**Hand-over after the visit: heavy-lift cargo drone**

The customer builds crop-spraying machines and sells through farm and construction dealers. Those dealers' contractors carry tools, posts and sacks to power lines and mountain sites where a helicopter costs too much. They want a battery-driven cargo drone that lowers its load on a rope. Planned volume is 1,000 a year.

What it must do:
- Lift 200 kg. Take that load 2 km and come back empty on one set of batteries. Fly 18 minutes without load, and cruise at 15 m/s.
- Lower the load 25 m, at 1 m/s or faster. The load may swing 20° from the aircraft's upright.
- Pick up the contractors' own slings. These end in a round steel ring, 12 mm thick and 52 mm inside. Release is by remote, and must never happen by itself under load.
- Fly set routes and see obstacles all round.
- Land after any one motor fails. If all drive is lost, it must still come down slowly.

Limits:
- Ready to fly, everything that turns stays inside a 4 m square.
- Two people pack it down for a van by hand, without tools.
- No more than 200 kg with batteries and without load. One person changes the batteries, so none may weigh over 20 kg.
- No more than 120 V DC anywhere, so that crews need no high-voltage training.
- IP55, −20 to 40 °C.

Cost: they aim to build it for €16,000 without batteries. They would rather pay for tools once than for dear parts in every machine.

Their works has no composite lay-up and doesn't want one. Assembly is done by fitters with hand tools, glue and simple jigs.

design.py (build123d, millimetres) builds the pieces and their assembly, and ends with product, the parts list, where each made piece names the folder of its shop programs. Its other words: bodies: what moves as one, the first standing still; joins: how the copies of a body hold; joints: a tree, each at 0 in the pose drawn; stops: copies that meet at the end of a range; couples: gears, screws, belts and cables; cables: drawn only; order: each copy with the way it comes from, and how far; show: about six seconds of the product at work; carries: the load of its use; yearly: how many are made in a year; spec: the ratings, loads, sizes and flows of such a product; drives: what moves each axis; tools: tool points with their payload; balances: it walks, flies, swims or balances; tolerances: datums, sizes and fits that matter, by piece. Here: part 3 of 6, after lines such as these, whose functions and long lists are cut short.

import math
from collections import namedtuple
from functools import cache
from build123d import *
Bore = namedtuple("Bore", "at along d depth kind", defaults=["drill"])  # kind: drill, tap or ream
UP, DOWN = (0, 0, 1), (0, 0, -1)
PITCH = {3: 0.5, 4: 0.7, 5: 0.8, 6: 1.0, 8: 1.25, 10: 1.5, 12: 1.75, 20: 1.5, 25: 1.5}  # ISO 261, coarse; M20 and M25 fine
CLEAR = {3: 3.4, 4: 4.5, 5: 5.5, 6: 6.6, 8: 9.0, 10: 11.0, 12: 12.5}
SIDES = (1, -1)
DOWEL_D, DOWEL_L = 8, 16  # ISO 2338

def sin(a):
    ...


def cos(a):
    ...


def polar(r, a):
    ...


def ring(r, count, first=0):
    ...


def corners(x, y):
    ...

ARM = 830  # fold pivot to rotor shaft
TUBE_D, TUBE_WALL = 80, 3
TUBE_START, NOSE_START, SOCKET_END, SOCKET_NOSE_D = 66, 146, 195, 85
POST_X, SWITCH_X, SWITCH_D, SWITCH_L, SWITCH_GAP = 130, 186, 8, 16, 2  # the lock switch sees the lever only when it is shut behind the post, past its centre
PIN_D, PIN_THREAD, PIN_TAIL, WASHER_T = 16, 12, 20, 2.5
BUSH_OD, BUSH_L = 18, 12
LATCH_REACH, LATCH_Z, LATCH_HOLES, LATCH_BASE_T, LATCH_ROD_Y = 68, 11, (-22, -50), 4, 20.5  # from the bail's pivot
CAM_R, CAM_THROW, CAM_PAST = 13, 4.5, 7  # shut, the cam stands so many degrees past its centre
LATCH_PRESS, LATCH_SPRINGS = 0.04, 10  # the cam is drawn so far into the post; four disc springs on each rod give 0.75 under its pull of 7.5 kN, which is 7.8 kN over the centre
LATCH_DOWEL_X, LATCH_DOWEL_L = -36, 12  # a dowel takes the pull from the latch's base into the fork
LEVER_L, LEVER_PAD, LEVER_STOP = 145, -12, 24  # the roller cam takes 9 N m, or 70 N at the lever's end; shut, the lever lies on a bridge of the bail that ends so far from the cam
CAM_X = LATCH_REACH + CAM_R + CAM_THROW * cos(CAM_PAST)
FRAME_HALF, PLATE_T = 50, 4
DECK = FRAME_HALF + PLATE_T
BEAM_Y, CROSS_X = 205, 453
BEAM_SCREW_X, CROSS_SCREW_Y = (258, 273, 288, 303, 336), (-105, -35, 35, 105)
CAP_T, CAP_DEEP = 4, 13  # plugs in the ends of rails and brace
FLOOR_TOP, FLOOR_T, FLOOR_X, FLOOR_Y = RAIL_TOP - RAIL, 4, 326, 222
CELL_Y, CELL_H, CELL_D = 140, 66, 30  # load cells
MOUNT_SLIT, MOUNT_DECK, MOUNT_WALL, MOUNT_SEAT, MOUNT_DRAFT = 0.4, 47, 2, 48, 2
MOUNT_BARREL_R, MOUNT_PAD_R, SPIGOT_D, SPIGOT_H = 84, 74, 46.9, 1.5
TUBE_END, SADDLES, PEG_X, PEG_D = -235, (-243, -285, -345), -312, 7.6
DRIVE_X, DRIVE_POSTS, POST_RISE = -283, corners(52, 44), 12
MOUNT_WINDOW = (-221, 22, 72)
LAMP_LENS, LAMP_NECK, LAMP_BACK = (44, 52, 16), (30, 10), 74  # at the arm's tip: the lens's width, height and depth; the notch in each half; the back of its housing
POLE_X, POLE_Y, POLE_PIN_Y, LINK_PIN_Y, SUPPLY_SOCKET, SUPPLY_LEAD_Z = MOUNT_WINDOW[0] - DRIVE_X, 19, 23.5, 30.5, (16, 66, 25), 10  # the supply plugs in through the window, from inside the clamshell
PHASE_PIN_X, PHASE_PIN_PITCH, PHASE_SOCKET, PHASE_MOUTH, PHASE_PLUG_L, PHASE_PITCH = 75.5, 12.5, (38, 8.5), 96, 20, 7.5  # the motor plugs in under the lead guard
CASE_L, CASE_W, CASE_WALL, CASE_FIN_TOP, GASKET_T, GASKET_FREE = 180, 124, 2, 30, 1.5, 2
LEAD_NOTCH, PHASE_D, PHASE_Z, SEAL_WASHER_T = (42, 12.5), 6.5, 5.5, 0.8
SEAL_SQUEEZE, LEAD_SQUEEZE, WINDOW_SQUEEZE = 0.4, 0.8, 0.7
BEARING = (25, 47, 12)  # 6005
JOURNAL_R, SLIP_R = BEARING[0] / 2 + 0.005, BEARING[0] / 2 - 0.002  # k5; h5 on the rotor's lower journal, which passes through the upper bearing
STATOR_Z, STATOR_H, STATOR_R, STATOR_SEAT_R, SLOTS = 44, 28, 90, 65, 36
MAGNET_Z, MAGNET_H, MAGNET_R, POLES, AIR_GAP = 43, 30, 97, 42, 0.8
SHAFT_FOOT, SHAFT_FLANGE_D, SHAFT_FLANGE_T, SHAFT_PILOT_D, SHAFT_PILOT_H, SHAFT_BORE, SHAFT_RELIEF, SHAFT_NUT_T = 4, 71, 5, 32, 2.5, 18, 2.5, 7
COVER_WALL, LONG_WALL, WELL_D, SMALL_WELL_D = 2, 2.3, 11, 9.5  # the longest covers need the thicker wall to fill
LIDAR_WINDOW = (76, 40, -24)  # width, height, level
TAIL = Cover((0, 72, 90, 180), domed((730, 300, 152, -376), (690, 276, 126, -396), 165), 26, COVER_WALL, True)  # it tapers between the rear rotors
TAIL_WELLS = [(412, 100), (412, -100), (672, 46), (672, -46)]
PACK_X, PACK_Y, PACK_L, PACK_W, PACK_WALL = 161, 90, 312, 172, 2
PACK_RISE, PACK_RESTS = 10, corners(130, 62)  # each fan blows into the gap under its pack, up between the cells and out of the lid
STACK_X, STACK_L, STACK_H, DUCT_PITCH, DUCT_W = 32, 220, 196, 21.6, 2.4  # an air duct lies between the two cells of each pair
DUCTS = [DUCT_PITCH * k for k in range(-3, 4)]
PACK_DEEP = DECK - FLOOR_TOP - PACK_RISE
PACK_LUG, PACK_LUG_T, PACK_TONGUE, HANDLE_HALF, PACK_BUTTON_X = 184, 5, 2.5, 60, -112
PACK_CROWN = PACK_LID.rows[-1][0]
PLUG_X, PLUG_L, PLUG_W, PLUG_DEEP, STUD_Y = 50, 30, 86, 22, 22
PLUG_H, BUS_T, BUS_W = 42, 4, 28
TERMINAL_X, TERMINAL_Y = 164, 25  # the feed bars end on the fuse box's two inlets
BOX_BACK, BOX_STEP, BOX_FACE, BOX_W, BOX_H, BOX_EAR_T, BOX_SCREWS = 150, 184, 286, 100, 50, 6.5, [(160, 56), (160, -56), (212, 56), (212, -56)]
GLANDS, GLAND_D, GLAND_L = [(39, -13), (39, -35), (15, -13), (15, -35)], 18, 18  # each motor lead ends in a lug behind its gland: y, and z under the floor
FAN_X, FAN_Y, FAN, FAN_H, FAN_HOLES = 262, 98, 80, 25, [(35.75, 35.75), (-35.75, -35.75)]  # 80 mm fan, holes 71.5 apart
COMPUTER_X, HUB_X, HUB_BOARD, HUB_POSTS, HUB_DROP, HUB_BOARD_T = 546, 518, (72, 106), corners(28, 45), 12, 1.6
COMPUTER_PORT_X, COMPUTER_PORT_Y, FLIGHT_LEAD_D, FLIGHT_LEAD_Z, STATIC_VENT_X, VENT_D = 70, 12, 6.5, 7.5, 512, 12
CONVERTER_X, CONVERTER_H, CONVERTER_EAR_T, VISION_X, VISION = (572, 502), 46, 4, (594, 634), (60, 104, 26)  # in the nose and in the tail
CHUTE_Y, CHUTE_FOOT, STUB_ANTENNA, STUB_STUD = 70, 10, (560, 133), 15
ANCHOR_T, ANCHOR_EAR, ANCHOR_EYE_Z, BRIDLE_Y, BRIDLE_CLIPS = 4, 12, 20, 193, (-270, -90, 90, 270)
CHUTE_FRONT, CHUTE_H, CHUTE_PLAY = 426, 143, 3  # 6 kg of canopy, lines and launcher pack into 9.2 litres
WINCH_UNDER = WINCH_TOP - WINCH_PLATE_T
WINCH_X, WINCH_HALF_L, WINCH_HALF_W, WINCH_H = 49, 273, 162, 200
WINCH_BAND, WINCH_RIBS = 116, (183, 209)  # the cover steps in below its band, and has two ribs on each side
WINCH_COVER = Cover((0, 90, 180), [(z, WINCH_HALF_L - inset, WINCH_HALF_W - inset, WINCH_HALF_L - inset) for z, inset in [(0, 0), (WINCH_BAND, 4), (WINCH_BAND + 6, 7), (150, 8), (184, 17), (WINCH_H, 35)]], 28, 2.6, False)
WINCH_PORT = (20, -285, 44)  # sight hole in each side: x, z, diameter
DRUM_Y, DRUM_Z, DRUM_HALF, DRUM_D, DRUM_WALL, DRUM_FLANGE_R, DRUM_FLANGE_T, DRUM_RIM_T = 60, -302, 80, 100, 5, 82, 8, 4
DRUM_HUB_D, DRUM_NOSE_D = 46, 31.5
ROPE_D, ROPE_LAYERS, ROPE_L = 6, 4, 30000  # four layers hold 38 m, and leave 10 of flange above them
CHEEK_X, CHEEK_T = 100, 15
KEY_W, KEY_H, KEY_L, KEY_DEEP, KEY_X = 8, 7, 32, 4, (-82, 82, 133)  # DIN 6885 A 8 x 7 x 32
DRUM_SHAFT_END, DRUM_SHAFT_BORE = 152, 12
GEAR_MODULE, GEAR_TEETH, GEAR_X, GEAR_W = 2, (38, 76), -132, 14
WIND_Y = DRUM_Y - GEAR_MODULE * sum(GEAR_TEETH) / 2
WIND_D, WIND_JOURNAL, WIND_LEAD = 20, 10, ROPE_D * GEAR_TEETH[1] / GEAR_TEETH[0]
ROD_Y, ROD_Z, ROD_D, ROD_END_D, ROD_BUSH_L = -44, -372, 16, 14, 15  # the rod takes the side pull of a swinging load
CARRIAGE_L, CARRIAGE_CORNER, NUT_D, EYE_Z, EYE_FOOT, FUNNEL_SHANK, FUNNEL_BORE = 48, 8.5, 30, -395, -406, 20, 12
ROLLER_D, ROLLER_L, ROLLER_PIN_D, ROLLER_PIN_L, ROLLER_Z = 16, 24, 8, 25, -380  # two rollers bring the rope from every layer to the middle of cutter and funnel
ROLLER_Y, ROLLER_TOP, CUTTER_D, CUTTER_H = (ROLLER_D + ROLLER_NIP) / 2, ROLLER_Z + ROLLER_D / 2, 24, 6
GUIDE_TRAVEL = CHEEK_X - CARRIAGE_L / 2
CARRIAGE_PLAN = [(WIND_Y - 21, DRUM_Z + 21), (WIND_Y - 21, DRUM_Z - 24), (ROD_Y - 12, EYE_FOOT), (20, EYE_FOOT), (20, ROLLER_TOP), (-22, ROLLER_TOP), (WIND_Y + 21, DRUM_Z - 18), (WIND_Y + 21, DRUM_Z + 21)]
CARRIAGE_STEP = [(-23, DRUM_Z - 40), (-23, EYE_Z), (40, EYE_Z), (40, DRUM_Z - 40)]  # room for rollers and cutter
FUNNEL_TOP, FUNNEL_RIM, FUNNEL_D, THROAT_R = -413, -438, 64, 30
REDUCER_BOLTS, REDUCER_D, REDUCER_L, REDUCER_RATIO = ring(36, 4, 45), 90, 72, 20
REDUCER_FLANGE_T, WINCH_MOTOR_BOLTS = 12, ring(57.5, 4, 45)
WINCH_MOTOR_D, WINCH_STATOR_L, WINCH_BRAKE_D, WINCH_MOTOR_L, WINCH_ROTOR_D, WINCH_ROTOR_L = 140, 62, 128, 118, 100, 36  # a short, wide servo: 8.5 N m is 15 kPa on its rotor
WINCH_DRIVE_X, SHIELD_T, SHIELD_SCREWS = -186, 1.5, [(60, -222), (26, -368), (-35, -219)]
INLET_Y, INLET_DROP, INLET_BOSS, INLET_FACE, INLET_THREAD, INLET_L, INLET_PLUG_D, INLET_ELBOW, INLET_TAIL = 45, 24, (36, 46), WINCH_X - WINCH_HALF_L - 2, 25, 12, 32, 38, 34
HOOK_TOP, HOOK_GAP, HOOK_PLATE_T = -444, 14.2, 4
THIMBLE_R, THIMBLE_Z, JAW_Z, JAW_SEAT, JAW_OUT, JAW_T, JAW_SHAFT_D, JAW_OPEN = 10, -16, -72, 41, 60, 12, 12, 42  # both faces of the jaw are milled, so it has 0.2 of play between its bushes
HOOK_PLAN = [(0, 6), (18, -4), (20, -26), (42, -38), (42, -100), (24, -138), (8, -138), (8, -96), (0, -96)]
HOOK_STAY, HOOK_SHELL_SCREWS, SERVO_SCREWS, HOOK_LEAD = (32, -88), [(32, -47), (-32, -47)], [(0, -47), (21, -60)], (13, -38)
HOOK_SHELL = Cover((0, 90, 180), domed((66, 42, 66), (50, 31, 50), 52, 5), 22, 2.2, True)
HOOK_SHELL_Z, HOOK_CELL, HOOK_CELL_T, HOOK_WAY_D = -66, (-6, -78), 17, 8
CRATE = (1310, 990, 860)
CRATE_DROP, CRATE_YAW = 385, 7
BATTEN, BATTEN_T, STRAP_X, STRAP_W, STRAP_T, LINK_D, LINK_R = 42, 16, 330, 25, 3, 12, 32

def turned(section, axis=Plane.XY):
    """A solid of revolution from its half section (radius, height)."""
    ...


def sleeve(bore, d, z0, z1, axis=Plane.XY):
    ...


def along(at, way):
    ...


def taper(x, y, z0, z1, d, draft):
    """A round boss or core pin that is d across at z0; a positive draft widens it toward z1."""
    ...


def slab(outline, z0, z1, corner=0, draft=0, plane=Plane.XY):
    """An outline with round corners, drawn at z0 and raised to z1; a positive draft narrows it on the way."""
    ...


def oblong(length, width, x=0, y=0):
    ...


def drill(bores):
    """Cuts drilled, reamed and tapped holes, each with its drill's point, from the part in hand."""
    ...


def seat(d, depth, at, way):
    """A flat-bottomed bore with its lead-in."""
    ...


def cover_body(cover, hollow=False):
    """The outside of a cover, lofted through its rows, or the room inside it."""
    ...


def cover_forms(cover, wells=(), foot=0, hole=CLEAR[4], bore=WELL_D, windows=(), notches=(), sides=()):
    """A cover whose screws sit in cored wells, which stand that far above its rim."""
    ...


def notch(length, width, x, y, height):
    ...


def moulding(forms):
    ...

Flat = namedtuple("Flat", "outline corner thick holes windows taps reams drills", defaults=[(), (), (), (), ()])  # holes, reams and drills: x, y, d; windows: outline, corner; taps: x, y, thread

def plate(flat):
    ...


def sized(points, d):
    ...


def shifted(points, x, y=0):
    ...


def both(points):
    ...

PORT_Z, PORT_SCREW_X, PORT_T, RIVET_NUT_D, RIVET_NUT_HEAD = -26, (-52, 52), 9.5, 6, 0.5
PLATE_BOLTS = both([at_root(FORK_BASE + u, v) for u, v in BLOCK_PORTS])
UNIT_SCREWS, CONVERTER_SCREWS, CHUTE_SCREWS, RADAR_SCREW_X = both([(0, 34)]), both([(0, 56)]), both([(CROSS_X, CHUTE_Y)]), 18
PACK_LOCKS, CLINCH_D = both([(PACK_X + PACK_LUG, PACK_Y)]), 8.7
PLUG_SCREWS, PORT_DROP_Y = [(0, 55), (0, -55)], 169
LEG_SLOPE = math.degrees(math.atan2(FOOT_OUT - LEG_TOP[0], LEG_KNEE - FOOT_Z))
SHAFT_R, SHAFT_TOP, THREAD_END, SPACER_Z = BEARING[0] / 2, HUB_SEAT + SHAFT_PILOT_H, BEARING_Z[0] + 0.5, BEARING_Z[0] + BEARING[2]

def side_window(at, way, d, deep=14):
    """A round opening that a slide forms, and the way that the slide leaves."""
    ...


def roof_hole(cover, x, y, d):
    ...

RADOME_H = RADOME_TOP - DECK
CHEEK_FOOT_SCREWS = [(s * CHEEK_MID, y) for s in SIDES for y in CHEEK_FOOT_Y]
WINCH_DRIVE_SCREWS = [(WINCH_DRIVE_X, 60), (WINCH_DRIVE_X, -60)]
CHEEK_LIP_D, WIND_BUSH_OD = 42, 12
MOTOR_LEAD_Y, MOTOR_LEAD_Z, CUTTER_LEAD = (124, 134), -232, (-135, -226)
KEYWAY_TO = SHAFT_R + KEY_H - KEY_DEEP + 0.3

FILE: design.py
FLANGE_SECTION = [(SHAFT_R + 0.02, -16), (DRUM_HUB_D / 2, -16), (DRUM_HUB_D / 2, -6), (DRUM_D / 2 - DRUM_WALL - 0.5, -6), (DRUM_D / 2 - DRUM_WALL, -5.5), (DRUM_D / 2 - DRUM_WALL, 0), (DRUM_FLANGE_R - 1, 0), (DRUM_FLANGE_R, 1),
                  (DRUM_FLANGE_R, DRUM_RIM_T), (DRUM_D / 2 - DRUM_WALL, DRUM_FLANGE_T), (DRUM_HUB_D / 2, DRUM_FLANGE_T), (DRUM_HUB_D / 2, 18), (DRUM_NOSE_D / 2 + 4, 18), (DRUM_NOSE_D / 2 + 4, 19), (DRUM_NOSE_D / 2, 19), (DRUM_NOSE_D / 2, CHEEK_X - DRUM_HALF), (SHAFT_R + 0.02, CHEEK_X - DRUM_HALF)]

FLANGE_BORE = Bore((0, 0, FLANGE_SECTION[0][1]), UP, 2 * FLANGE_SECTION[0][0], FLANGE_SECTION[-1][1] - FLANGE_SECTION[0][1] + 2, "ream")
LACE_HOLES = [Bore((*polar(DRUM_D / 2 + 8, 180 + 12 * s), 0), UP, ROPE_D + 1, DRUM_FLANGE_T + 1) for s in SIDES]  # the rope's end is laced through them; seven turns stay on the drum


def keyway(z0, z1):
    return slab(oblong(KEYWAY_TO, KEY_W, KEYWAY_TO / 2), z0, z1)


def make_drum_flange():
    with BuildPart() as flange:
        add(turned(FLANGE_SECTION))
        drill([FLANGE_BORE, *LACE_HOLES])
        add(keyway(-20, 24), mode=Mode.SUBTRACT)
    return flange.part


def make_drum_barrel():
    return sleeve(DRUM_D - 2 * DRUM_WALL, DRUM_D, -DRUM_HALF, DRUM_HALF)


GEAR_PIN_X, GEAR_PIN_D, GEAR_HUB_L = GEAR_X - 6, 4, 12
DRUM_SHAFT_SECTION = [(0, GEAR_X - GEAR_HUB_L), (SHAFT_R - 1, GEAR_X - GEAR_HUB_L), (JOURNAL_R, GEAR_X - GEAR_HUB_L + 1), (JOURNAL_R, DRUM_SHAFT_END - 1), (SHAFT_R - 1, DRUM_SHAFT_END), (0, DRUM_SHAFT_END)]


def cross_hole(d, z, size=GEAR_PIN_D):
    return Bore((d / 2, 0, z), (-1, 0, 0), size, d + 1)


def key_slot(z, grow=0):
    with BuildPart() as slot:
        with BuildSketch(Plane((SHAFT_R - KEY_DEEP, 0, z), x_dir=(0, 0, 1), z_dir=(1, 0, 0))):
            SlotOverall(KEY_L + grow, KEY_W)
        extrude(amount=KEY_H)
    return slot.part


def make_drum_shaft():
    with BuildPart() as shaft:
        add(turned(DRUM_SHAFT_SECTION))
        add(sleeve(0, DRUM_SHAFT_BORE, GEAR_X - GEAR_HUB_L, DRUM_SHAFT_END), mode=Mode.SUBTRACT)
        for z in KEY_X:
            add(key_slot(z), mode=Mode.SUBTRACT)
        drill([cross_hole(2 * SHAFT_R, GEAR_PIN_X)])
    return shaft.part


GEAR_BACKLASH, GEAR_BORES, GEAR_HUBS = 0.25, (2 * SHAFT_R + 0.05, WIND_JOURNAL + 0.05), (42, 28)


def gear(k):
    """A spur gear with involute teeth of 20 degrees, and a hub for its cross pin."""
    teeth = GEAR_TEETH[k]
    pitch_r = GEAR_MODULE * teeth / 2
    base, root, tip = pitch_r * cos(20), pitch_r - 1.25 * GEAR_MODULE, pitch_r + GEAR_MODULE

    def involute(r):
        a = math.acos(min(base / r, 1))
        return math.degrees(math.tan(a) - a)

    def flank(r):
        return 90 / teeth - math.degrees(GEAR_BACKLASH / 2 / pitch_r) + involute(pitch_r) - involute(r)

    with BuildPart() as part:
        with BuildSketch():
            with BuildLine():
                for middle in [360 * n / teeth for n in range(teeth)]:
                    for s in SIDES:
                        ThreePointArc(*[polar(r, middle + s * flank(r)) for r in (root, pitch_r, tip)])
                    Line(polar(tip, middle - flank(tip)), polar(tip, middle + flank(tip)))
                    Line(polar(root, middle + flank(root)), polar(root, middle + 360 / teeth - flank(root)))
            make_face()
        extrude(amount=GEAR_W)
        add(sleeve(0, GEAR_HUBS[k], -GEAR_HUB_L, 0))
        add(sleeve(0, GEAR_BORES[k], -GEAR_HUB_L, GEAR_W), mode=Mode.SUBTRACT)
        drill([cross_hole(GEAR_HUBS[k], GEAR_PIN_X - GEAR_X)])
    return part.part


def make_drum_gear():
    return gear(0)


def make_wind_gear():
    return gear(1)


ROD_END = CHEEK_X + CHEEK_T
ROD_HALF = [(0, ROD_END), (ROD_END_D / 2 - 0.5, ROD_END), (ROD_END_D / 2 + 0.02, ROD_END - 1), (ROD_END_D / 2 + 0.02, CHEEK_X), (ROD_D / 2 - 0.5, CHEEK_X), (ROD_D / 2 - 0.015, CHEEK_X - 1)]


def make_guide_rod():
    return turned([*ROD_HALF, *[(r, -z) for r, z in ROD_HALF[::-1]]])


CARRIAGE_EYE = Bore((0, 0, EYE_FOOT), UP, FUNNEL_SHANK, EYE_Z - EYE_FOOT + 3, "tap")
ROLLER_TAPS = [Bore((-ROLLER_PIN_L / 2, s * ROLLER_Y, ROLLER_Z), (-1, 0, 0), 6, 14, "tap") for s in SIDES]
CUTTER_WAY = Bore((0, CARRIAGE_STEP[0][0] + 9, EYE_Z + CUTTER_H / 2), (0, -1, 0), 5, 52)
CARRIAGE_SLIDE = Bore((CARRIAGE_L / 2, ROD_Y, ROD_Z), (-1, 0, 0), BUSH_OD, CARRIAGE_L + 1, "ream")


def make_guide_carriage():
    with BuildPart() as carriage:
        add(slab(CARRIAGE_PLAN, -CARRIAGE_L / 2, CARRIAGE_L / 2, CARRIAGE_CORNER, plane=Plane.YZ))
        add(seat(NUT_D, CARRIAGE_L, (CARRIAGE_L / 2, WIND_Y, DRUM_Z), (-1, 0, 0)), mode=Mode.SUBTRACT)
        add(slab(CARRIAGE_STEP, -ROLLER_PIN_L / 2, CARRIAGE_L, CARRIAGE_CORNER, plane=Plane.YZ), mode=Mode.SUBTRACT)
        drill([CARRIAGE_EYE, CARRIAGE_SLIDE, CUTTER_WAY, *ROLLER_TAPS])
    return carriage.part


FUNNEL_END, FUNNEL_RELIEF, FUNNEL_NECK = EYE_Z - 0.5, 2.5, 25
FUNNEL_SECTION = [(FUNNEL_BORE / 2, FUNNEL_END - 1), (FUNNEL_BORE / 2 + 1, FUNNEL_END), (FUNNEL_SHANK / 2 - 1, FUNNEL_END), (FUNNEL_SHANK / 2, FUNNEL_END - 1), (FUNNEL_SHANK / 2, EYE_FOOT + FUNNEL_RELIEF),
                  (FUNNEL_SHANK / 2 - 1.1, EYE_FOOT + FUNNEL_RELIEF), (FUNNEL_SHANK / 2 - 1.1, EYE_FOOT), (FUNNEL_NECK / 2, EYE_FOOT), (FUNNEL_NECK / 2, FUNNEL_TOP),
                  (FUNNEL_D / 2, FUNNEL_RIM + 5), (FUNNEL_D / 2, FUNNEL_RIM), (FUNNEL_D / 2 - 3, FUNNEL_RIM), (FUNNEL_BORE / 2, FUNNEL_TOP - 2)]

FUNNEL_HOLES = [Bore((s * FUNNEL_D / 2, 0, FUNNEL_RIM + 3.5), (-s, 0, 0), 3, 2.5) for s in SIDES]  # for a hook spanner: it unscrews, and lets the cover off


def make_dock_funnel():
    with BuildPart() as funnel:
        add(turned(FUNNEL_SECTION))
        fillet(funnel.edges().filter_by(GeomType.CIRCLE).filter_by_position(Axis.Z, FUNNEL_TOP - 2.5, FUNNEL_TOP - 1.5), THROAT_R)  # a swinging rope runs over it
        drill(FUNNEL_HOLES)
    return funnel.part


@cache
def winch_cover_forms():
    """Its x counts from WINCH_X, and it is fitted upside down."""
    x, z, d = WINCH_PORT
    slot = slab(oblong(2 * GUIDE_TRAVEL + 32, 30, -WINCH_X), WINCH_H - 4, WINCH_H + 1, 12, -2)
    screws = [roof_hole(WINCH_COVER, a - WINCH_X, -b, CLEAR[5]) for a, b in CHEEK_FOOT_SCREWS]
    vents = [slab(oblong(6, 90, 127 + 14 * k, -DRUM_Y), WINCH_H - 4, WINCH_H + 1, 2, -2) for k in range(7)]
    inlet = notch(20, INLET_BOSS[0] + 1, -WINCH_HALF_L, INLET_Y, INLET_BOSS[1] + 0.5)
    forms = cover_forms(WINCH_COVER, windows=[slot, *screws, *vents], notches=[inlet], sides=[side_window((x - WINCH_X, s * WINCH_HALF_W, WINCH_UNDER - z), (0, s, 0), d) for s in SIDES])
    return forms._replace(skin=forms.skin.fuse(*[slab(oblong(3.6, 2 * WINCH_HALF_W + 14, a), 0, WINCH_BAND - 2, 0, 0.6) for a in WINCH_RIBS]))


def make_winch_cover():
    return moulding(winch_cover_forms())


# ================================================================ hook
JAW_BUSH_OD = 14
HOOK_PLATE = Flat([*HOOK_PLAN[1:-1], *[(-x, z) for x, z in HOOK_PLAN[-2:0:-1]], HOOK_PLAN[0]][::-1], 6, HOOK_PLATE_T, [(0, THIMBLE_Z, 8.2), (*HOOK_STAY, 6.2), (*HOOK_LEAD, HOOK_WAY_D)], [],
                  [*sized(HOOK_SHELL_SCREWS, 4), *sized(SERVO_SCREWS, 3)])
JAW_PIVOT = Bore((0, JAW_Z, HOOK_PLATE_T), DOWN, JAW_BUSH_OD, HOOK_PLATE_T + 1, "ream")


def make_hook_plate():
    with BuildPart() as part:
        add(plate(HOOK_PLATE))
        drill([JAW_PIVOT])
    return part.part


JAW_TIP, JAW_BACK, JAW_HUB_R = -68, -128, 14
JAW_HOLES = [Bore((0, 0, JAW_T), DOWN, JAW_SHAFT_D, JAW_T + 1, "ream"), Bore((0, JAW_HUB_R, JAW_T / 2), (0, -1, 0), GEAR_PIN_D, 2 * JAW_HUB_R + 1)]


def jaw_outline():
    """The seat is an arc about the pivot, so that the load cannot open the jaw."""
    with BuildSketch() as outline:
        with BuildLine():
            CenterArc((0, 0), JAW_OUT, JAW_BACK - 16, JAW_TIP - JAW_BACK + 16)
            Line(polar(JAW_OUT, JAW_TIP), polar(JAW_SEAT, JAW_TIP))
            CenterArc((0, 0), JAW_SEAT, JAW_BACK + 8, JAW_TIP - JAW_BACK - 8)
            Line(polar(JAW_SEAT, JAW_BACK + 8), polar(JAW_HUB_R, -60))
            CenterArc((0, 0), JAW_HUB_R, -60, 195)
            Line(polar(JAW_HUB_R, 135), polar(JAW_OUT, JAW_BACK - 16))
        make_face()
        fillet(outline.vertices().filter_by(lambda v: Vector(v).length > JAW_HUB_R + 1), 4)
    return outline.sketch


def make_hook_jaw():
    with BuildPart() as jaw:
        extrude(jaw_outline(), JAW_T, dir=UP)
        drill(JAW_HOLES)
    return jaw.part


HOOK_OUTER = HOOK_GAP / 2 + HOOK_PLATE_T
JAW_SHAFT_END, JAW_DRIVE_END, JAW_FLAT = HOOK_OUTER - 0.1, HOOK_OUTER + 16, 4.5
JAW_SHAFT_SECTION = [(0, -JAW_SHAFT_END), (5.5, -JAW_SHAFT_END), (JAW_SHAFT_D / 2 - 0.02, 0.5 - JAW_SHAFT_END), (JAW_SHAFT_D / 2 - 0.02, JAW_DRIVE_END - 0.5), (5.5, JAW_DRIVE_END), (0, JAW_DRIVE_END)]


def make_jaw_shaft():
    with BuildPart() as shaft:
        add(turned(JAW_SHAFT_SECTION))
        add(slab(oblong(10, 20, JAW_FLAT + 5), HOOK_OUTER + 1, JAW_DRIVE_END), mode=Mode.SUBTRACT)
        drill([cross_hole(JAW_SHAFT_D, 0)])
    return shaft.part


THIMBLE_SECTION = [(4.1, -HOOK_GAP / 2), (13, -HOOK_GAP / 2), (13, HOOK_GAP / 2), (4.1, HOOK_GAP / 2)]


def make_rope_thimble():
    with BuildPart() as thimble:
        add(turned(THIMBLE_SECTION))
        Torus(THIMBLE_R + ROPE_D / 2, ROPE_D / 2, mode=Mode.SUBTRACT)
    return thimble.part


@cache
def hook_shell_forms():
    """Its y points up the hook and its z away from the plates."""
    notches = [notch(62, 30, 0, 40, HOOK_OUTER + 0.5), notch(116, 40, 0, -38, HOOK_OUTER + 0.5), notch(LINK_D + 6, 30, 0, -48, 24)]
    return cover_forms(HOOK_SHELL, [(x, z - HOOK_SHELL_Z) for x, z in HOOK_SHELL_SCREWS], HOOK_OUTER, bore=SMALL_WELL_D, windows=[roof_hole(HOOK_SHELL, 0, -8, 14)], notches=notches)


def make_hook_shell():
    return moulding(hook_shell_forms())


# ================================================================ standard parts
def hexagon(across_flats):
    return ring(across_flats / 2 / cos(30), 6)


def screw(d, length, head, key):
    with BuildPart() as part:
        add(turned([(0, -length), (0.4 * d, -length), (d / 2, 0.1 * d - length), (d / 2, 0), *head, (0, head[-1][1])]))
        add(slab(hexagon(key), 0.45 * head[-1][1], head[-1][1]), mode=Mode.SUBTRACT)
    return part.part


def cap_screw(d, length):  # ISO 4762
    head, key = {3: (5.5, 2.5), 4: (7, 3), 5: (8.5, 4), 6: (10, 5), 8: (13, 6), 10: (16, 8), 12: (18, 10)}[d]
    return screw(d, length, [(head / 2, 0), (head / 2, 0.9 * d), (0.45 * head, d)], key)


def button_screw(d, length):  # ISO 7380
    head, key = {4: (7.6, 2.5), 8: (14, 5)}[d]
    return screw(d, length, [(head / 2, 0), (head / 2, 0.08 * d), (0.45 * head, 0.22 * d), (0.4 * d, 0.55 * d)], key)


def flanged_screw(d, length):  # ISO 7380-2
    flange, rim, head, key = {4: (9.4, 0.8, 7.2, 2.5)}[d]
    return screw(d, length, [(flange / 2, 0), (flange / 2, rim), (head / 2, rim), (0.4 * head, 0.4 * d), (0.4 * d, 0.55 * d)], key)


SHOULDER_SCREWS = {8: (13, 5.5, 4, 3.3, 6, 11, 4.58, 2.6), 12: (18, 8, 6, 4.9, 10, 16, 7.91, 3)}


def shoulder_screw(d, length):  # ISO 7379; its shoulder stands on z = 0
    head, high, key, socket, thread, tail, neck, neck_l = SHOULDER_SCREWS[d]
    r, top, edge, lead, tip = d / 2, length + high, 0.04 * head, 0.03 * d, 0.6 * PITCH[thread]
    with BuildPart() as part:
        add(turned([(0, -tail), (thread / 2 - tip, -tail), (thread / 2, tip - tail), (thread / 2, -neck_l), (neck / 2, -neck_l), (neck / 2, 0), (r - lead, 0), (r, lead), (r, length - 2), (0.94 * r, length - 2),
                    (0.94 * r, length), (head / 2, length), (head / 2, top - edge), (head / 2 - edge, top), (0, top)]))
        add(slab(hexagon(key), top - socket, top), mode=Mode.SUBTRACT)
    return part.part


def dowel(length):  # ISO 2338
    r = DOWEL_D / 2
    return turned([(0, 0), (r - 0.8, 0), (r, 0.8), (r, length - 0.8), (r - 0.8, length), (0, length)])


def spring_pin():  # ISO 8752, as driven; its slot is left out
    r = DOWEL_D / 2
    return turned([(r - 1.5, 0), (r - 0.4, 0), (r, 2), (r, DOWEL_L - 2), (r - 0.4, DOWEL_L), (r - 1.5, DOWEL_L)])


def lock_nut(d):  # ISO 7040
    flats, body, height = {6: (10, 5.2, 7), 8: (13, 6.8, 9.2), 10: (16, 8.4, 11.4), 12: (18, 10.8, 14.4)}[d]
    with BuildPart() as nut:
        add(slab(hexagon(flats), 0, body))
        add(turned([(0, body), (0.47 * flats, body), (0.4 * flats, height), (0, height)]))
        add(sleeve(0, d, 0, height), mode=Mode.SUBTRACT)
    return nut.part


def unit(*solids, less=(), bores=()):
    """The outside of a unit that is bought complete."""
    with BuildPart() as part:
        add(list(solids))
        if less:
            add(list(less), mode=Mode.SUBTRACT)
        drill(bores)
    return part.part


def post(x, y, d, z0, z1):
    return taper(x, y, z0, z1, d, 0)


def standoff(length):
    return unit(slab(hexagon(7), 0, length), sleeve(0, 4, -8, 0), less=[sleeve(0, 4, length - 10, length)])


def make_thumb_screw():
    # its ferrule, which keeps it in its hole, is drawn in one with it
    return turned([(0, -16), (3, -16), (3, 0), (7, 0), (7, 10), (12, 10), (12, 15), (0, 15)])


def make_tail_screw():
    return unit(cap_screw(4, 8), less=[sleeve(2.2, 5, -2.5, -0.5)])


def make_bridle_anchor():
    """A bent strap, with its eye toward the tail."""
    eye = Plane.YZ.offset(-ANCHOR_EAR - ANCHOR_T)
    return unit(slab(oblong(2 * ANCHOR_EAR + ANCHOR_T, 24, -ANCHOR_T / 2), 0, ANCHOR_T, 1), slab(oblong(24, ANCHOR_EYE_Z + 12, 0, ANCHOR_EYE_Z / 2 + 6), 0, ANCHOR_T, 4, plane=eye),
                less=[post(0, 0, CLEAR[8], 0, ANCHOR_T), sleeve(0, 11, 0, ANCHOR_T, eye.shift_origin((-ANCHOR_EAR - ANCHOR_T, 0, ANCHOR_EYE_Z)))])


def make_bridle_clip():
    return unit(slab(oblong(16, 11), 0, ROPE_D + 2, 2), less=[sleeve(0, ROPE_D, -9, 9, along((0, 0, ROPE_D / 2 + 1), (1, 0, 0))), slab(oblong(18, 4), 4, ROPE_D + 3)])


def make_bus_cap():
    """It grips the head of an M8 screw, and its lip covers the bare face of the bar."""
    return turned([(6.4, 0), (10, 0), (10, 1.5), (8, 2), (8, 9.5), (0, 9.5), (0, 8), (6.4, 8)])


def make_clinch_nut():
    return turned([(3, -0.9), (CLINCH_D / 2, -0.9), (CLINCH_D / 2, 0), (5.5, 0), (5.5, 4), (3, 4)])


def make_rivet_nut():
    return turned([(2.35, RIVET_NUT_HEAD), (3.45, RIVET_NUT_HEAD), (3.45, 0), (RIVET_NUT_D / 2, 0), (RIVET_NUT_D / 2, -10), (2, -10), (2, -5.5), (2.35, -5.5)])


def notch_seal(squeeze, *ways):
    """It stands on the gasket and fills the notch of a case; the deck is at z = 0."""
    half, top, x = LEAD_NOTCH[0] / 2 + squeeze, GASKET_T + LEAD_NOTCH[1] + squeeze, CASE_L / 2 - 2
    return unit(slab([(half + 0.6, GASKET_T), (half, top), (-half, top), (-half - 0.6, GASKET_T)], x - 2.5, x + 3, plane=Plane.YZ), less=ways)


def make_lead_seal():
    return notch_seal(LEAD_SQUEEZE, *[sleeve(0, FLIGHT_LEAD_D, 0, 30, along((COMPUTER_PORT_X, s * COMPUTER_PORT_Y, FLIGHT_LEAD_Z), (1, 0, 0))) for s in SIDES])


def phase_body(inset, x0, x1):
    width, height = PHASE_SOCKET
    return slab(oblong(width - 2 * inset, height - 2 * inset, 0, POST_RISE - height / 2), x0, x1, 2 - inset, plane=Plane.YZ)


def make_socket_seal():
    return notch_seal(SEAL_SQUEEZE, phase_body(0, PHASE_PIN_X, PHASE_MOUTH))


def plug_key(x0, x1):
    """A corner that is filled in the socket and missing on the plug."""
    return slab(oblong(5, 5, PHASE_SOCKET[0] / 2 - 1.5, POST_RISE - 1.5), x0, x1, plane=Plane.YZ)


def make_phase_socket():
    return unit(phase_body(0, PHASE_PIN_X - 4.5, PHASE_MOUTH), less=[phase_body(1, PHASE_MOUTH - 14, PHASE_MOUTH) - plug_key(0, PHASE_MOUTH)])


def make_phase_plug():
    body = slab(oblong(PHASE_SOCKET[0], POST_RISE - 1, 0, (POST_RISE + 1) / 2), PHASE_MOUTH, PHASE_MOUTH + PHASE_PLUG_L, 2, plane=Plane.YZ)
    return unit(body, phase_body(1.05, PHASE_MOUTH - 13.5, PHASE_MOUTH) - plug_key(0, PHASE_MOUTH))


SUPPLY_MOUTH = POST_RISE - SUPPLY_SOCKET[2]
SUPPLY_CATCH = SUPPLY_MOUTH + 3


def supply_nose(inset, z1, side):
    """One corner is cut, so that it mates one way only; side 1 is for upper drives and -1 for lower ones, which so can't be swapped."""
    x, y = [a / 2 - inset for a in SUPPLY_SOCKET[:2]]
    outline = [(a, side * b) for a, b in [(x, y - 5), (x - 5, y), (-x, y), (-x, -y), (x, -y)]]
    return slab(shifted(outline[::side], POLE_X), SUPPLY_MOUTH, z1, 1)


def supply_socket(side):
    catches = [slab(oblong(8, 1.2, POLE_X, s * SUPPLY_SOCKET[1] / 2), SUPPLY_CATCH, SUPPLY_CATCH + 3) for s in SIDES]
    return unit(slab(oblong(*SUPPLY_SOCKET[:2], POLE_X), SUPPLY_MOUTH, POST_RISE, 3), less=[supply_nose(1.5, SUPPLY_MOUTH + 16, side), *catches])


def supply_plug(side):
    """A latch on each side snaps into the socket."""
    y, foot, z = SUPPLY_SOCKET[1] / 2, SUPPLY_LEAD_Z - MOUNT_DECK - 7, SUPPLY_CATCH + 0.05
    latch = [(-1, foot), (1.6, foot), (1.6, z + 2.5), (0.1, z + 2.5), (-0.5, z + 0.5), (-0.5, z), (0.4, z), (0.4, foot + 8), (-1, foot + 8)]
    latches = [slab([(s * (y + a), b) for a, b in latch], POLE_X - 3.5, POLE_X + 3.5, plane=Plane.YZ) for s in SIDES]
    return unit(slab(oblong(*SUPPLY_SOCKET[:2], POLE_X), foot, SUPPLY_MOUTH, 3), supply_nose(1.55, SUPPLY_MOUTH + 15.5, side), *latches)


def make_window_seal():
    """Its flange lies under the mount's deck, whose top is at z = 0."""
    length, width = [a + 2 * WINDOW_SQUEEZE for a in MOUNT_WINDOW[1:]]
    return unit(slab(oblong(length, width, POLE_X), -MOUNT_WALL, 0.5, 4), slab(oblong(length + 3, width + 3, POLE_X), -MOUNT_WALL - 1.5, -MOUNT_WALL, 5.5), less=[slab(oblong(*SUPPLY_SOCKET[:2], POLE_X), -5, 2, 3)])


def flanged_bush(bore, length):
    """Its flange stands on z = 0."""
    return turned([(bore / 2, 1), (bore / 2 + 4, 1), (bore / 2 + 4, 0), (bore / 2 + 1, 0), (bore / 2 + 1, 1 - length), (bore / 2, 1 - length)])


def grommet(d, length):
    """Its flange stands on z = 0, and it is a little larger than its hole."""
    return turned([(d / 2 - 2, 1.5), (d / 2 + 2, 1.5), (d / 2 + 2, 0), (d / 2 + 0.1, 0), (d / 2 + 0.1, -length), (d / 2 - 2, -length)])


def tube_plug(side, wall):
    """Its head stands on z = 0, and its ribs are a little larger than the tube."""
    inner = side - 2 * wall + 0.1
    return unit(slab(oblong(side, side), 0, CAP_T, wall + 1), slab(oblong(inner, inner), -CAP_DEEP, 0, 1.5), less=[slab(oblong(inner - 4, inner - 4), -CAP_DEEP, 0, 1)])


def make_cable_clip():
    drop = CUTTER_LEAD[1] - WINCH_UNDER
    return unit(slab(oblong(18, 18), -2, 0, 2), slab(oblong(8, 7, -4), drop - 4, -1), less=[sleeve(0, 3, -9, 1, along((0, 0, drop), (1, 0, 0)))])


def make_inner_ring():
    return sleeve(BEARING[0], 32, 0, BEARING[2])


def make_outer_ring():
    return sleeve(32.6, BEARING[1], 0, BEARING[2])


def make_shaft_nut():
    """Its face, at z = 0, bears on the inner ring only."""
    slots = [slab(oblong(4, 5, 19), -SHAFT_NUT_T, 0).rotate(Axis.Z, 90 * k) for k in range(4)]
    return unit(turned([(SHAFT_R, -SHAFT_NUT_T), (19, -SHAFT_NUT_T), (19, -1.7), (16, 0), (SHAFT_R, 0)]), less=slots)


def latch_pin(x, d, half):
    return sleeve(0, d, -half, half, along((x, 0, LATCH_Z), (0, 1, 0)))


def make_latch_base():
    return unit(slab(oblong(72, 32, -26), 0, LATCH_BASE_T, 3), slab(oblong(20, 32), 0, LATCH_Z), latch_pin(0, 20, 16),
                less=[latch_pin(0, 10.1, 17), post(LATCH_DOWEL_X, 0, DOWEL_D, -1, 5), *[post(x, 0, CLEAR[8], -1, 5) for x in LATCH_HOLES]])


def make_latch_bail():
    """Two M8 eye rods that lie round the post; their nuts set the cam's pull, through disc springs. A bridge from the cam's trunnions stops the lever."""
    pad = LATCH_Z + LEVER_PAD
    with BuildPart() as bail:
        add([latch_pin(x, 10, LATCH_ROD_Y) for x in (0, CAM_X)])
        add(slab(oblong(4, 2 * LATCH_ROD_Y, CAM_X + LEVER_STOP - 2), pad - 4, pad))
        for s in SIDES:
            rod = Plane.YZ.shift_origin((0, s * LATCH_ROD_Y, LATCH_Z))
            add([sleeve(0, 18, -4.3, 4.3, along((0, s * LATCH_ROD_Y, LATCH_Z), (0, 1, 0))), sleeve(0, 8, 0, CAM_X + LATCH_SPRINGS + 17, rod), sleeve(0, 15, CAM_X - 7, CAM_X + 7, rod)])
            add(turned([(0, CAM_X + 7), (6, CAM_X + 7), (8, CAM_X + 7 + LATCH_SPRINGS / 2), (6, CAM_X + 7 + LATCH_SPRINGS), (0, CAM_X + 7 + LATCH_SPRINGS)], rod))
            add(slab(hexagon(13), CAM_X + 7 + LATCH_SPRINGS, CAM_X + 14 + LATCH_SPRINGS, plane=rod))
            add(slab(shifted([(-5, LATCH_Z), (-5, pad - 4), (LEVER_STOP, pad - 4), (LEVER_STOP, pad + 1), (5, pad + 1), (5, LATCH_Z)], CAM_X), s * LATCH_ROD_Y - 2, s * LATCH_ROD_Y + 2, plane=Plane.XZ))
    return bail.part


def make_latch_lever():
    # the cam's rim is the outer ring of a needle bearing, drawn in one with the lever
    with BuildPart() as lever:
        with BuildSketch(Plane.XZ):
            with Locations((CAM_X, LATCH_Z)):
                with Locations(polar(CAM_THROW, 180 - CAM_PAST)):
                    Circle(CAM_R)
                Polygon((-2, -8), (20, LEVER_PAD), (40, LEVER_PAD), (100, -15), (LEVER_L - 12, -15), (LEVER_L, -8), (LEVER_L - 1, -5), (LEVER_L - 13, -11), (100, -11), (40, -4), (-2, 11), align=None)
        extrude(amount=12.5, both=True)
        add(latch_pin(CAM_X, 10.1, 13), mode=Mode.SUBTRACT)
    return lever.part


# ================================================================ units that are bought complete
def arm_tube(roll):
    keys = [sleeve(0, PEG_D + 0.2, s * 30, s * 41, Plane.XY.shift_origin((ARM + PEG_X, 0, 0))) for s in SIDES]
    across = Vector(0, cos(roll), sin(roll))
    holes = [sleeve(0, PIN_D + 0.2, -41, 41, along((POST_X, 0, 0), across)), *[sleeve(0, SWITCH_D + 0.2, s * 30, s * 41, along((SWITCH_X, 0, 0), across)) for s in SIDES]]  # the switch's hole is on both sides, for front and rear
    return unit(sleeve(TUBE_D - 2 * TUBE_WALL, TUBE_D, TUBE_START, ARM + TUBE_END, Plane.YZ), less=[*keys, *holes])


def make_stator_core():
    with BuildPart() as core:
        with BuildSketch(Plane.XY.offset(STATOR_Z)):
            Circle(STATOR_SEAT_R + 5)
            with PolarLocations(78, SLOTS):
                Rectangle(20, 6)
            with PolarLocations(STATOR_R - 1.35, SLOTS):
                Rectangle(2.3, 12)
            Circle(STATOR_SEAT_R + 0.03, mode=Mode.SUBTRACT)
        extrude(amount=STATOR_H)
    return core.part


def make_stator_winding():
    """The end turns of the flat-wire coils, and their bundles in the slots."""
    with BuildPart() as winding:
        with BuildSketch(Plane.XY.offset(STATOR_Z - 4)):
            with PolarLocations(79, SLOTS):
                Rectangle(16, 11.6)
        extrude(amount=STATOR_H + 7.5)
        with BuildSketch(Plane.XY.offset(STATOR_Z)):
            with PolarLocations(79, SLOTS):
                Rectangle(17, 6)
        extrude(amount=STATOR_H, mode=Mode.SUBTRACT)
        add(sleeve(142, 152, STATOR_Z - 7, STATOR_Z - 3))
    return winding.part


def make_magnet_ring():
    with BuildPart() as rotor:
        with BuildSketch(Plane.XY.offset(MAGNET_Z)):
            Circle(MAGNET_R - 0.03)
            Circle(MAGNET_R - 3, mode=Mode.SUBTRACT)
            with PolarLocations(STATOR_R + AIR_GAP + 2, POLES):
                Rectangle(4, 11)
        extrude(amount=MAGNET_H)
    return rotor.part


def make_rtk_antenna():
    return turned([(0, -11), (5, -11), (5, 0), (21, 0), (21, 5), (29, 14), (29, 32), (18, 64), (6, 96), (3, 111), (0, 112)])


def make_arm_lamp():
    """Its neck lies in the notches of both mount halves, and is bonded to the upper one only."""
    (width, height, deep), (neck, half) = LAMP_LENS, LAMP_NECK
    return unit(slab(oblong(width, height), MOUNT_BARREL_R, MOUNT_BARREL_R + deep, 14, 20, Plane.YZ), slab(oblong(neck - 0.2, 2 * half - 0.6, 0, 0.3), LAMP_BACK, MOUNT_BARREL_R, plane=Plane.YZ),
                slab(oblong(neck + 6, 2 * half + 6), LAMP_BACK, LAMP_BACK + 4, 3, plane=Plane.YZ))


def make_stub_antenna():
    return turned([(0, -STUB_STUD), (4, -STUB_STUD), (4, 0), (9, 0), (9, 14), (8, 18), (7, 92), (4, 96), (0, 96)])


def fisheye(d, deep):
    return turned([(0, -deep), (d / 2, -deep), (d / 2, 4), (0.4 * d, 6), (0.28 * d, 6), (0.24 * d, 9), (0.13 * d, 11.5), (0, 12.3)])


def make_push_button():
    return turned([(0, -5), (6.95, -5), (6.95, 0), (9, 0), (9, 1.5), (5.5, 2), (5.5, 3), (0, 3)])


def foot_taps(points, d, depth, z=0):
    return [Bore((x, y, z), UP, d, depth, "tap") for x, y in points]


UNIT_TAPS = foot_taps(UNIT_SCREWS, 5, 10)
RADAR_TAPS = foot_taps([(RADAR_SCREW_X, 0)], 8, 14)


def make_radar():
    return unit(turned([(0, 0), (28, 0), (28, 20), (39, 26), (39, 70), (12, 70), (12, 80), (0, 80)]), slab(oblong(22, 74), 78, RADOME_H - 22, 4), bores=RADAR_TAPS)


def make_lidar():
    return unit(slab(oblong(82, 88, 25), 0, 58, 8), slab(oblong(74, 38, 0, FRAME_HALF + LIDAR_WINDOW[2]), 60, 79, 9, plane=Plane.YZ), bores=UNIT_TAPS)


def make_converter():
    ears = slab(oblong(14, 2 * CONVERTER_SCREWS[0][1] + 14), 0, CONVERTER_EAR_T, 6)
    return unit(slab(oblong(72, 84), 0, CONVERTER_H, 4), ears, *[slab(oblong(3, 96, 10 * k), 0, CONVERTER_H - 8) for k in range(-3, 4)], less=[post(x, y, CLEAR[5], -1, 5) for x, y in CONVERTER_SCREWS])


def make_vision_computer():
    return unit(slab(oblong(*VISION[:2]), 0, VISION[2], 5), bores=UNIT_TAPS)


def make_rear_radar():
    return unit(slab(oblong(26, 112), 0, 84, 6), bores=UNIT_TAPS)


def make_loudspeaker():
    return turned([(0, 8), (12, 8), (36, 0), (41, 0), (41, 5), (22, 24), (22, 38), (0, 38)])


def make_parachute():
    """Its bag fills the tail cover, clear of the screws' wells."""
    pack = cover_body(TAIL._replace(wall=TAIL.wall + CHUTE_PLAY), True) & slab(oblong(400, 400, CHUTE_FRONT + 200), 0, CHUTE_H)
    heads = [post(x, y, 15, -1, 9) for x, y in [*PLATE_BOLTS, *shifted(HUB_POSTS, HUB_X), *shifted(UNIT_SCREWS, VISION_X[1]), *[(CROSS_X, y) for y in CROSS_SCREW_Y]]]
    bays = [slab(oblong(26, 80, x, y + math.copysign(27, y)), -1, CHUTE_H + 1, 12) for x, y in TAIL_WELLS[2:]]
    return unit(pack, less=[*heads, *bays, *[post(x, y, d, z, CHUTE_H + 1) for x, y in CHUTE_SCREWS for d, z in ((CLEAR[8], -1), (17, CHUTE_FOOT))]])


CAMERA_TAPS = [Bore((s * 30, 0, 0), DOWN, 5, 12, "tap") for s in SIDES]


def make_stereo_camera():
    """It hangs plumb under the brace, and looks aft."""
    eyes = [sleeve(0, 30, 0, 44, along((s * 38, 0, -98), (0, 1, 0))) for s in SIDES]
    head = unit(slab(oblong(124, 92, 0, -92), -38, 38, 18, plane=Plane.XZ), slab(oblong(44, 24), -50, -12, 8), *eyes)
    return unit(slab(oblong(80, 25), -20, 0, 6), head.rotate(Axis.X, -LEG_SLOPE), bores=CAMERA_TAPS)


def make_accessory_port():
    return unit(slab(oblong(130, 36), 0, PORT_T, 8), turned([(0, 0), (16, 0), (16, 26), (14, 29), (0, 29)]), less=[post(x, 0, CLEAR[4], -1, 12) for x in PORT_SCREW_X])


PACK_FLOOR, PACK_SOCKET_H = PACK_WALL - PACK_DEEP, 26


def make_cell_stack():
    return unit(slab(oblong(STACK_L, len(DUCTS) * DUCT_PITCH, STACK_X), 0, STACK_H, 4), less=[slab(oblong(STACK_L - 12, DUCT_W, STACK_X, y), -1, STACK_H + 1) for y in DUCTS])


def make_pack_manager():
    return unit(slab(oblong(12, 140, -84), 20, 190), *[slab(oblong(44, 2, -112, 10 * k + 5), 70, 170) for k in range(-7, 7)])


def make_pack_socket():
    """It is sunk in the pack, which so stands flat and shows no contact."""
    return unit(slab(oblong(PLUG_L + 8, PLUG_W + 8), 0, PACK_SOCKET_H, 4), less=[slab(oblong(PLUG_L + 0.1, PLUG_W + 0.1), -1, PLUG_DEEP + 2, 3)])


def make_static_vent():
    return turned([(0, -PLATE_T), (VENT_D / 2 - 0.05, -PLATE_T), (VENT_D / 2 - 0.05, 0), (8.5, 0), (8.5, 3), (7, 4.5), (0, 4.5)])


def make_pack_rest():
    return turned([(0, 0), (10, 0), (8.4, -PACK_RISE), (0, -PACK_RISE)])


BAY_POST_H = DECK + PACK_CROWN - FLOOR_TOP
BAY_POST_TAPS = [*foot_taps([(0, 0)], 6, 15), Bore((0, 0, BAY_POST_H), DOWN, 6, 15, "tap")]


def make_bay_post():
    return unit(slab(hexagon(12), 0, BAY_POST_H), bores=BAY_POST_TAPS)


HANDLE_TAPS = foot_taps([(HANDLE_HALF, 0), (-HANDLE_HALF, 0)], 6, 12)


def make_pack_handle():
    with BuildPart() as handle:
        with BuildLine():
            path = FilletPolyline((-HANDLE_HALF, 0, 0), (-HANDLE_HALF, 0, 34), (HANDLE_HALF, 0, 34), (HANDLE_HALF, 0, 0), radius=16)
        with BuildSketch(Plane.XY.shift_origin((-HANDLE_HALF, 0, 0))):
            Circle(8)
        sweep(path=path)
        drill(HANDLE_TAPS)
    return handle.part


PLUG_TAPS, TERMINAL_TAPS = foot_taps([(0, STUD_Y), (0, -STUD_Y)], 8, 14, -PLUG_H), foot_taps(both([(TERMINAL_X, TERMINAL_Y)]), 8, 14, -PLUG_H)


def make_bay_plug():
    tip = FLOOR_T + PACK_RISE + PACK_WALL + PLUG_DEEP
    nose = [slab(oblong(PLUG_L, PLUG_W), 0, tip - 6, 3), slab(oblong(PLUG_L, PLUG_W), tip - 6, tip, 3, 20)]
    return unit(slab(oblong(40, PLUG_W + 12), -PLUG_H, 0, 5), slab(oblong(16, 2 * PLUG_SCREWS[0][1] + 14), -5, 0, 5), *nose, bores=PLUG_TAPS, less=[post(x, y, CLEAR[4], -6, 1) for x, y in PLUG_SCREWS])

def make_terminal_block():
    """The fuse box of one end. A wall parts its two inlets, and its lid, underneath, opens on the fuses."""
    inlets, fuses = [oblong(b - a, BOX_W, (a + b) / 2) for a, b in ((BOX_BACK, BOX_FACE), (BOX_STEP, BOX_FACE))]
    wall = oblong(BOX_FACE - BOX_BACK, 4, (BOX_BACK + BOX_FACE) / 2)
    ears = [slab(oblong(14, 26, x, y - math.copysign(6, y)), -BOX_EAR_T, 0, 5) for x, y in BOX_SCREWS]
    glands = [sleeve(0, GLAND_D, 0, GLAND_L, along((BOX_FACE, s * y, z), (1, 0, 0))) for y, z in GLANDS for s in SIDES]
    return unit(slab(inlets, -PLUG_H, 0, 4), slab(fuses, -BOX_H, 0, 4), slab(wall, -BOX_H, 0), *ears, *glands, bores=TERMINAL_TAPS, less=[post(x, y, CLEAR[4], -BOX_EAR_T, 0) for x, y in BOX_SCREWS])


def make_pack_fan():
    frame = unit(slab(oblong(FAN, FAN), -FAN_H, 0, 5), less=[sleeve(0, FAN - 4, -FAN_H, 0), *[post(x, y, CLEAR[4], -FAN_H, 0) for x, y in corners(*FAN_HOLES[0])]])
    blades = [slab(oblong(22, 1.5, 25), -9, 9).rotate(Axis.X, 35).translate((0, 0, -FAN_H / 2)).rotate(Axis.Z, 72 * k) for k in range(5)]
    return unit(frame, sleeve(0, 34, -FAN_H, -3), slab(oblong(FAN - 2, 4), -FAN_H, 2 - FAN_H), *blades)


CELL_TAPS = foot_taps([(0, 0)], 10, 18, -CELL_H)


def make_load_cell():
    r = CELL_D / 2
    return unit(turned([(0, -CELL_H), (r - 3, -CELL_H), (r - 3, -48), (r, -46), (r, -8), (r - 3, -6), (r - 3, 0), (5, 0), (5, 18), (0, 18)]), bores=CELL_TAPS)


REDUCER_TAPS, WINCH_MOTOR_TAPS = foot_taps(REDUCER_BOLTS, 8, 17), foot_taps(WINCH_MOTOR_BOLTS, 6, 10)


def make_reducer_case():
    return unit(sleeve(0, REDUCER_D, 0, REDUCER_L), sleeve(0, CHEEK_LIP_D - 0.05, -2.5, 0), slab(oblong(100, 100), REDUCER_L - REDUCER_FLANGE_T, REDUCER_L, 8), bores=REDUCER_TAPS,
                less=[sleeve(0, 36, -3, 1), sleeve(0, 50.2, 0.9, 41), sleeve(0, 24.2, 40, REDUCER_L), *[post(x, y, CLEAR[6], REDUCER_L - REDUCER_FLANGE_T, REDUCER_L) for x, y in WINCH_MOTOR_BOLTS]])


def make_reducer_output():
    return unit(sleeve(0, 50, 1, 40.9), less=[sleeve(0, BEARING[0] + 0.03, 0, 38), keyway(0, 38)])


def make_reducer_input():
    return sleeve(14, 24, 41.1, REDUCER_L - 1)


def make_winch_motor():
    return unit(sleeve(0, WINCH_MOTOR_D, 0, WINCH_STATOR_L), sleeve(0, WINCH_BRAKE_D, WINCH_STATOR_L, WINCH_MOTOR_L), bores=WINCH_MOTOR_TAPS,
                less=[sleeve(0, 14.2, 0, 14), sleeve(0, WINCH_ROTOR_D + 1, 13.9, 14.1 + WINCH_ROTOR_L)])


def make_winch_rotor():
    return unit(sleeve(0, 14, -26, 14), sleeve(0, WINCH_ROTOR_D, 14, 14 + WINCH_ROTOR_L))


WINCH_DRIVE_TAPS = [Bore((0, y, 0), DOWN, 5, 10, "tap") for _, y in WINCH_DRIVE_SCREWS]


def make_winch_drive():
    (width, height), face = INLET_BOSS, INLET_FACE - WINCH_DRIVE_X
    barrel = sleeve(0, INLET_THREAD, 0, INLET_L, along((face, -INLET_Y, -INLET_DROP), (-1, 0, 0)))
    return unit(slab(oblong(46, 170), -96, 0, 6), slab(oblong(-face, width, face / 2, -INLET_Y), -height, 0), barrel, bores=WINCH_DRIVE_TAPS)


def make_winch_plug():
    """Its z points out of the socket and its x down its lead. The coupling nut is drawn in one with it."""
    nut = turned([(INLET_THREAD / 2, 0), (INLET_PLUG_D / 2, 0), (INLET_PLUG_D / 2, 20), (0, 20), (0, INLET_L + 1), (INLET_THREAD / 2, INLET_L + 1)])
    return unit(nut, sleeve(0, 26, 19, INLET_ELBOW), sleeve(0, 24, -13, INLET_TAIL, along((0, 0, INLET_ELBOW), (1, 0, 0))))


def make_sight_window():
    r = WINCH_PORT[2] / 2 + 0.07
    return turned([(0, -3), (r, -3), (r, 0.9), (r + 2, 0.9), (r + 2, 2), (0, 3)])


def make_wind_screw():
    r, end = WIND_JOURNAL / 2 - 0.02, CHEEK_X - 1.05
    return unit(turned([(0, GEAR_X - GEAR_HUB_L), (r, GEAR_X - GEAR_HUB_L), (r, -end), (WIND_D / 2, -end), (WIND_D / 2, end), (r, end), (r, ROD_END - 2), (0, ROD_END - 2)]), bores=[cross_hole(WIND_JOURNAL, GEAR_PIN_X)])


def make_jaw_motor():
    ears = [slab([(x - 5, y - JAW_Z + 5), (x - 5, y - JAW_Z - 16), (x + 5, y - JAW_Z - 16), (x + 5, y - JAW_Z + 5)], 0, 4, 2) if not x else slab(oblong(18, 10, x - 4, y - JAW_Z), 0, 4, 2) for x, y in SERVO_SCREWS]
    return unit(sleeve(0, 36, 0, 32), *ears, less=[sleeve(0, 20.2, -1, 18.1), *[post(x, y - JAW_Z, CLEAR[3], -1, 5) for x, y in SERVO_SCREWS]])


def make_jaw_output():
    return unit(sleeve(0, 20, 1.1, 18), less=[sleeve(0, JAW_SHAFT_D, 0, 17) - slab(oblong(10, 20, JAW_FLAT + 5.02), -1, 18)])


# ================================================================ cargo
LINK_Z = HOOK_TOP + JAW_Z - JAW_SEAT - math.sqrt((LINK_R - LINK_D / 2) ** 2 - (JAW_T / 2) ** 2) + 0.02
CARGO = Pos(0, 0, -LINK_R - CRATE_DROP) * Rot(0, 0, CRATE_YAW)  # the crate's lid, from the sling's link


def make_crate():
    length, width, height = CRATE
    with BuildPart() as crate:
        add(slab(oblong(length, width), -height, 0))
        bay = (height - 2 * BATTEN - 2 * 22) / 3  # three panels a side, between ribs
        for k in range(3):
            top = -BATTEN - k * (bay + 22)
            add([slab(oblong(length - 2 * BATTEN, 2 * BATTEN_T, 0, s * width / 2), top - bay, top) for s in SIDES], mode=Mode.SUBTRACT)
            add([slab(oblong(2 * BATTEN_T, width - 2 * BATTEN, s * length / 2), top - bay, top) for s in SIDES], mode=Mode.SUBTRACT)
        add(slab(oblong(length - 2 * BATTEN_T - 18, width - 2 * BATTEN_T - 18), 12 - height, -9), mode=Mode.SUBTRACT)
    return crate.part


def make_sling():
    """Two straps under the crate, and four legs up to the eye."""
    y, z = CRATE[1] / 2, -CRATE[2]
    strap = [(y, 16), (y + STRAP_T, 16), (y + STRAP_T, z - STRAP_T), (-y - STRAP_T, z - STRAP_T), (-y - STRAP_T, 16), (-y, 16), (-y, z), (y, z)]
    with BuildPart() as sling:
        with Locations(Rot(0, 90, 0)):
            Torus(LINK_R, LINK_D / 2)
        add(sleeve(0, 34, -LINK_R - 26, 2 - LINK_R))
        for s in SIDES:
            add(CARGO * slab(strap, s * STRAP_X - STRAP_W / 2, s * STRAP_X + STRAP_W / 2, plane=Plane.YZ))
        apex = Vector(0, 0, -LINK_R - 12)
        for a, b in corners(STRAP_X, y + 2):
            run = (CARGO * Pos(a, b, 10)).position - apex
            add(sleeve(0, 16, 6, run.length + 3, along(apex, run)))
    return sling.part
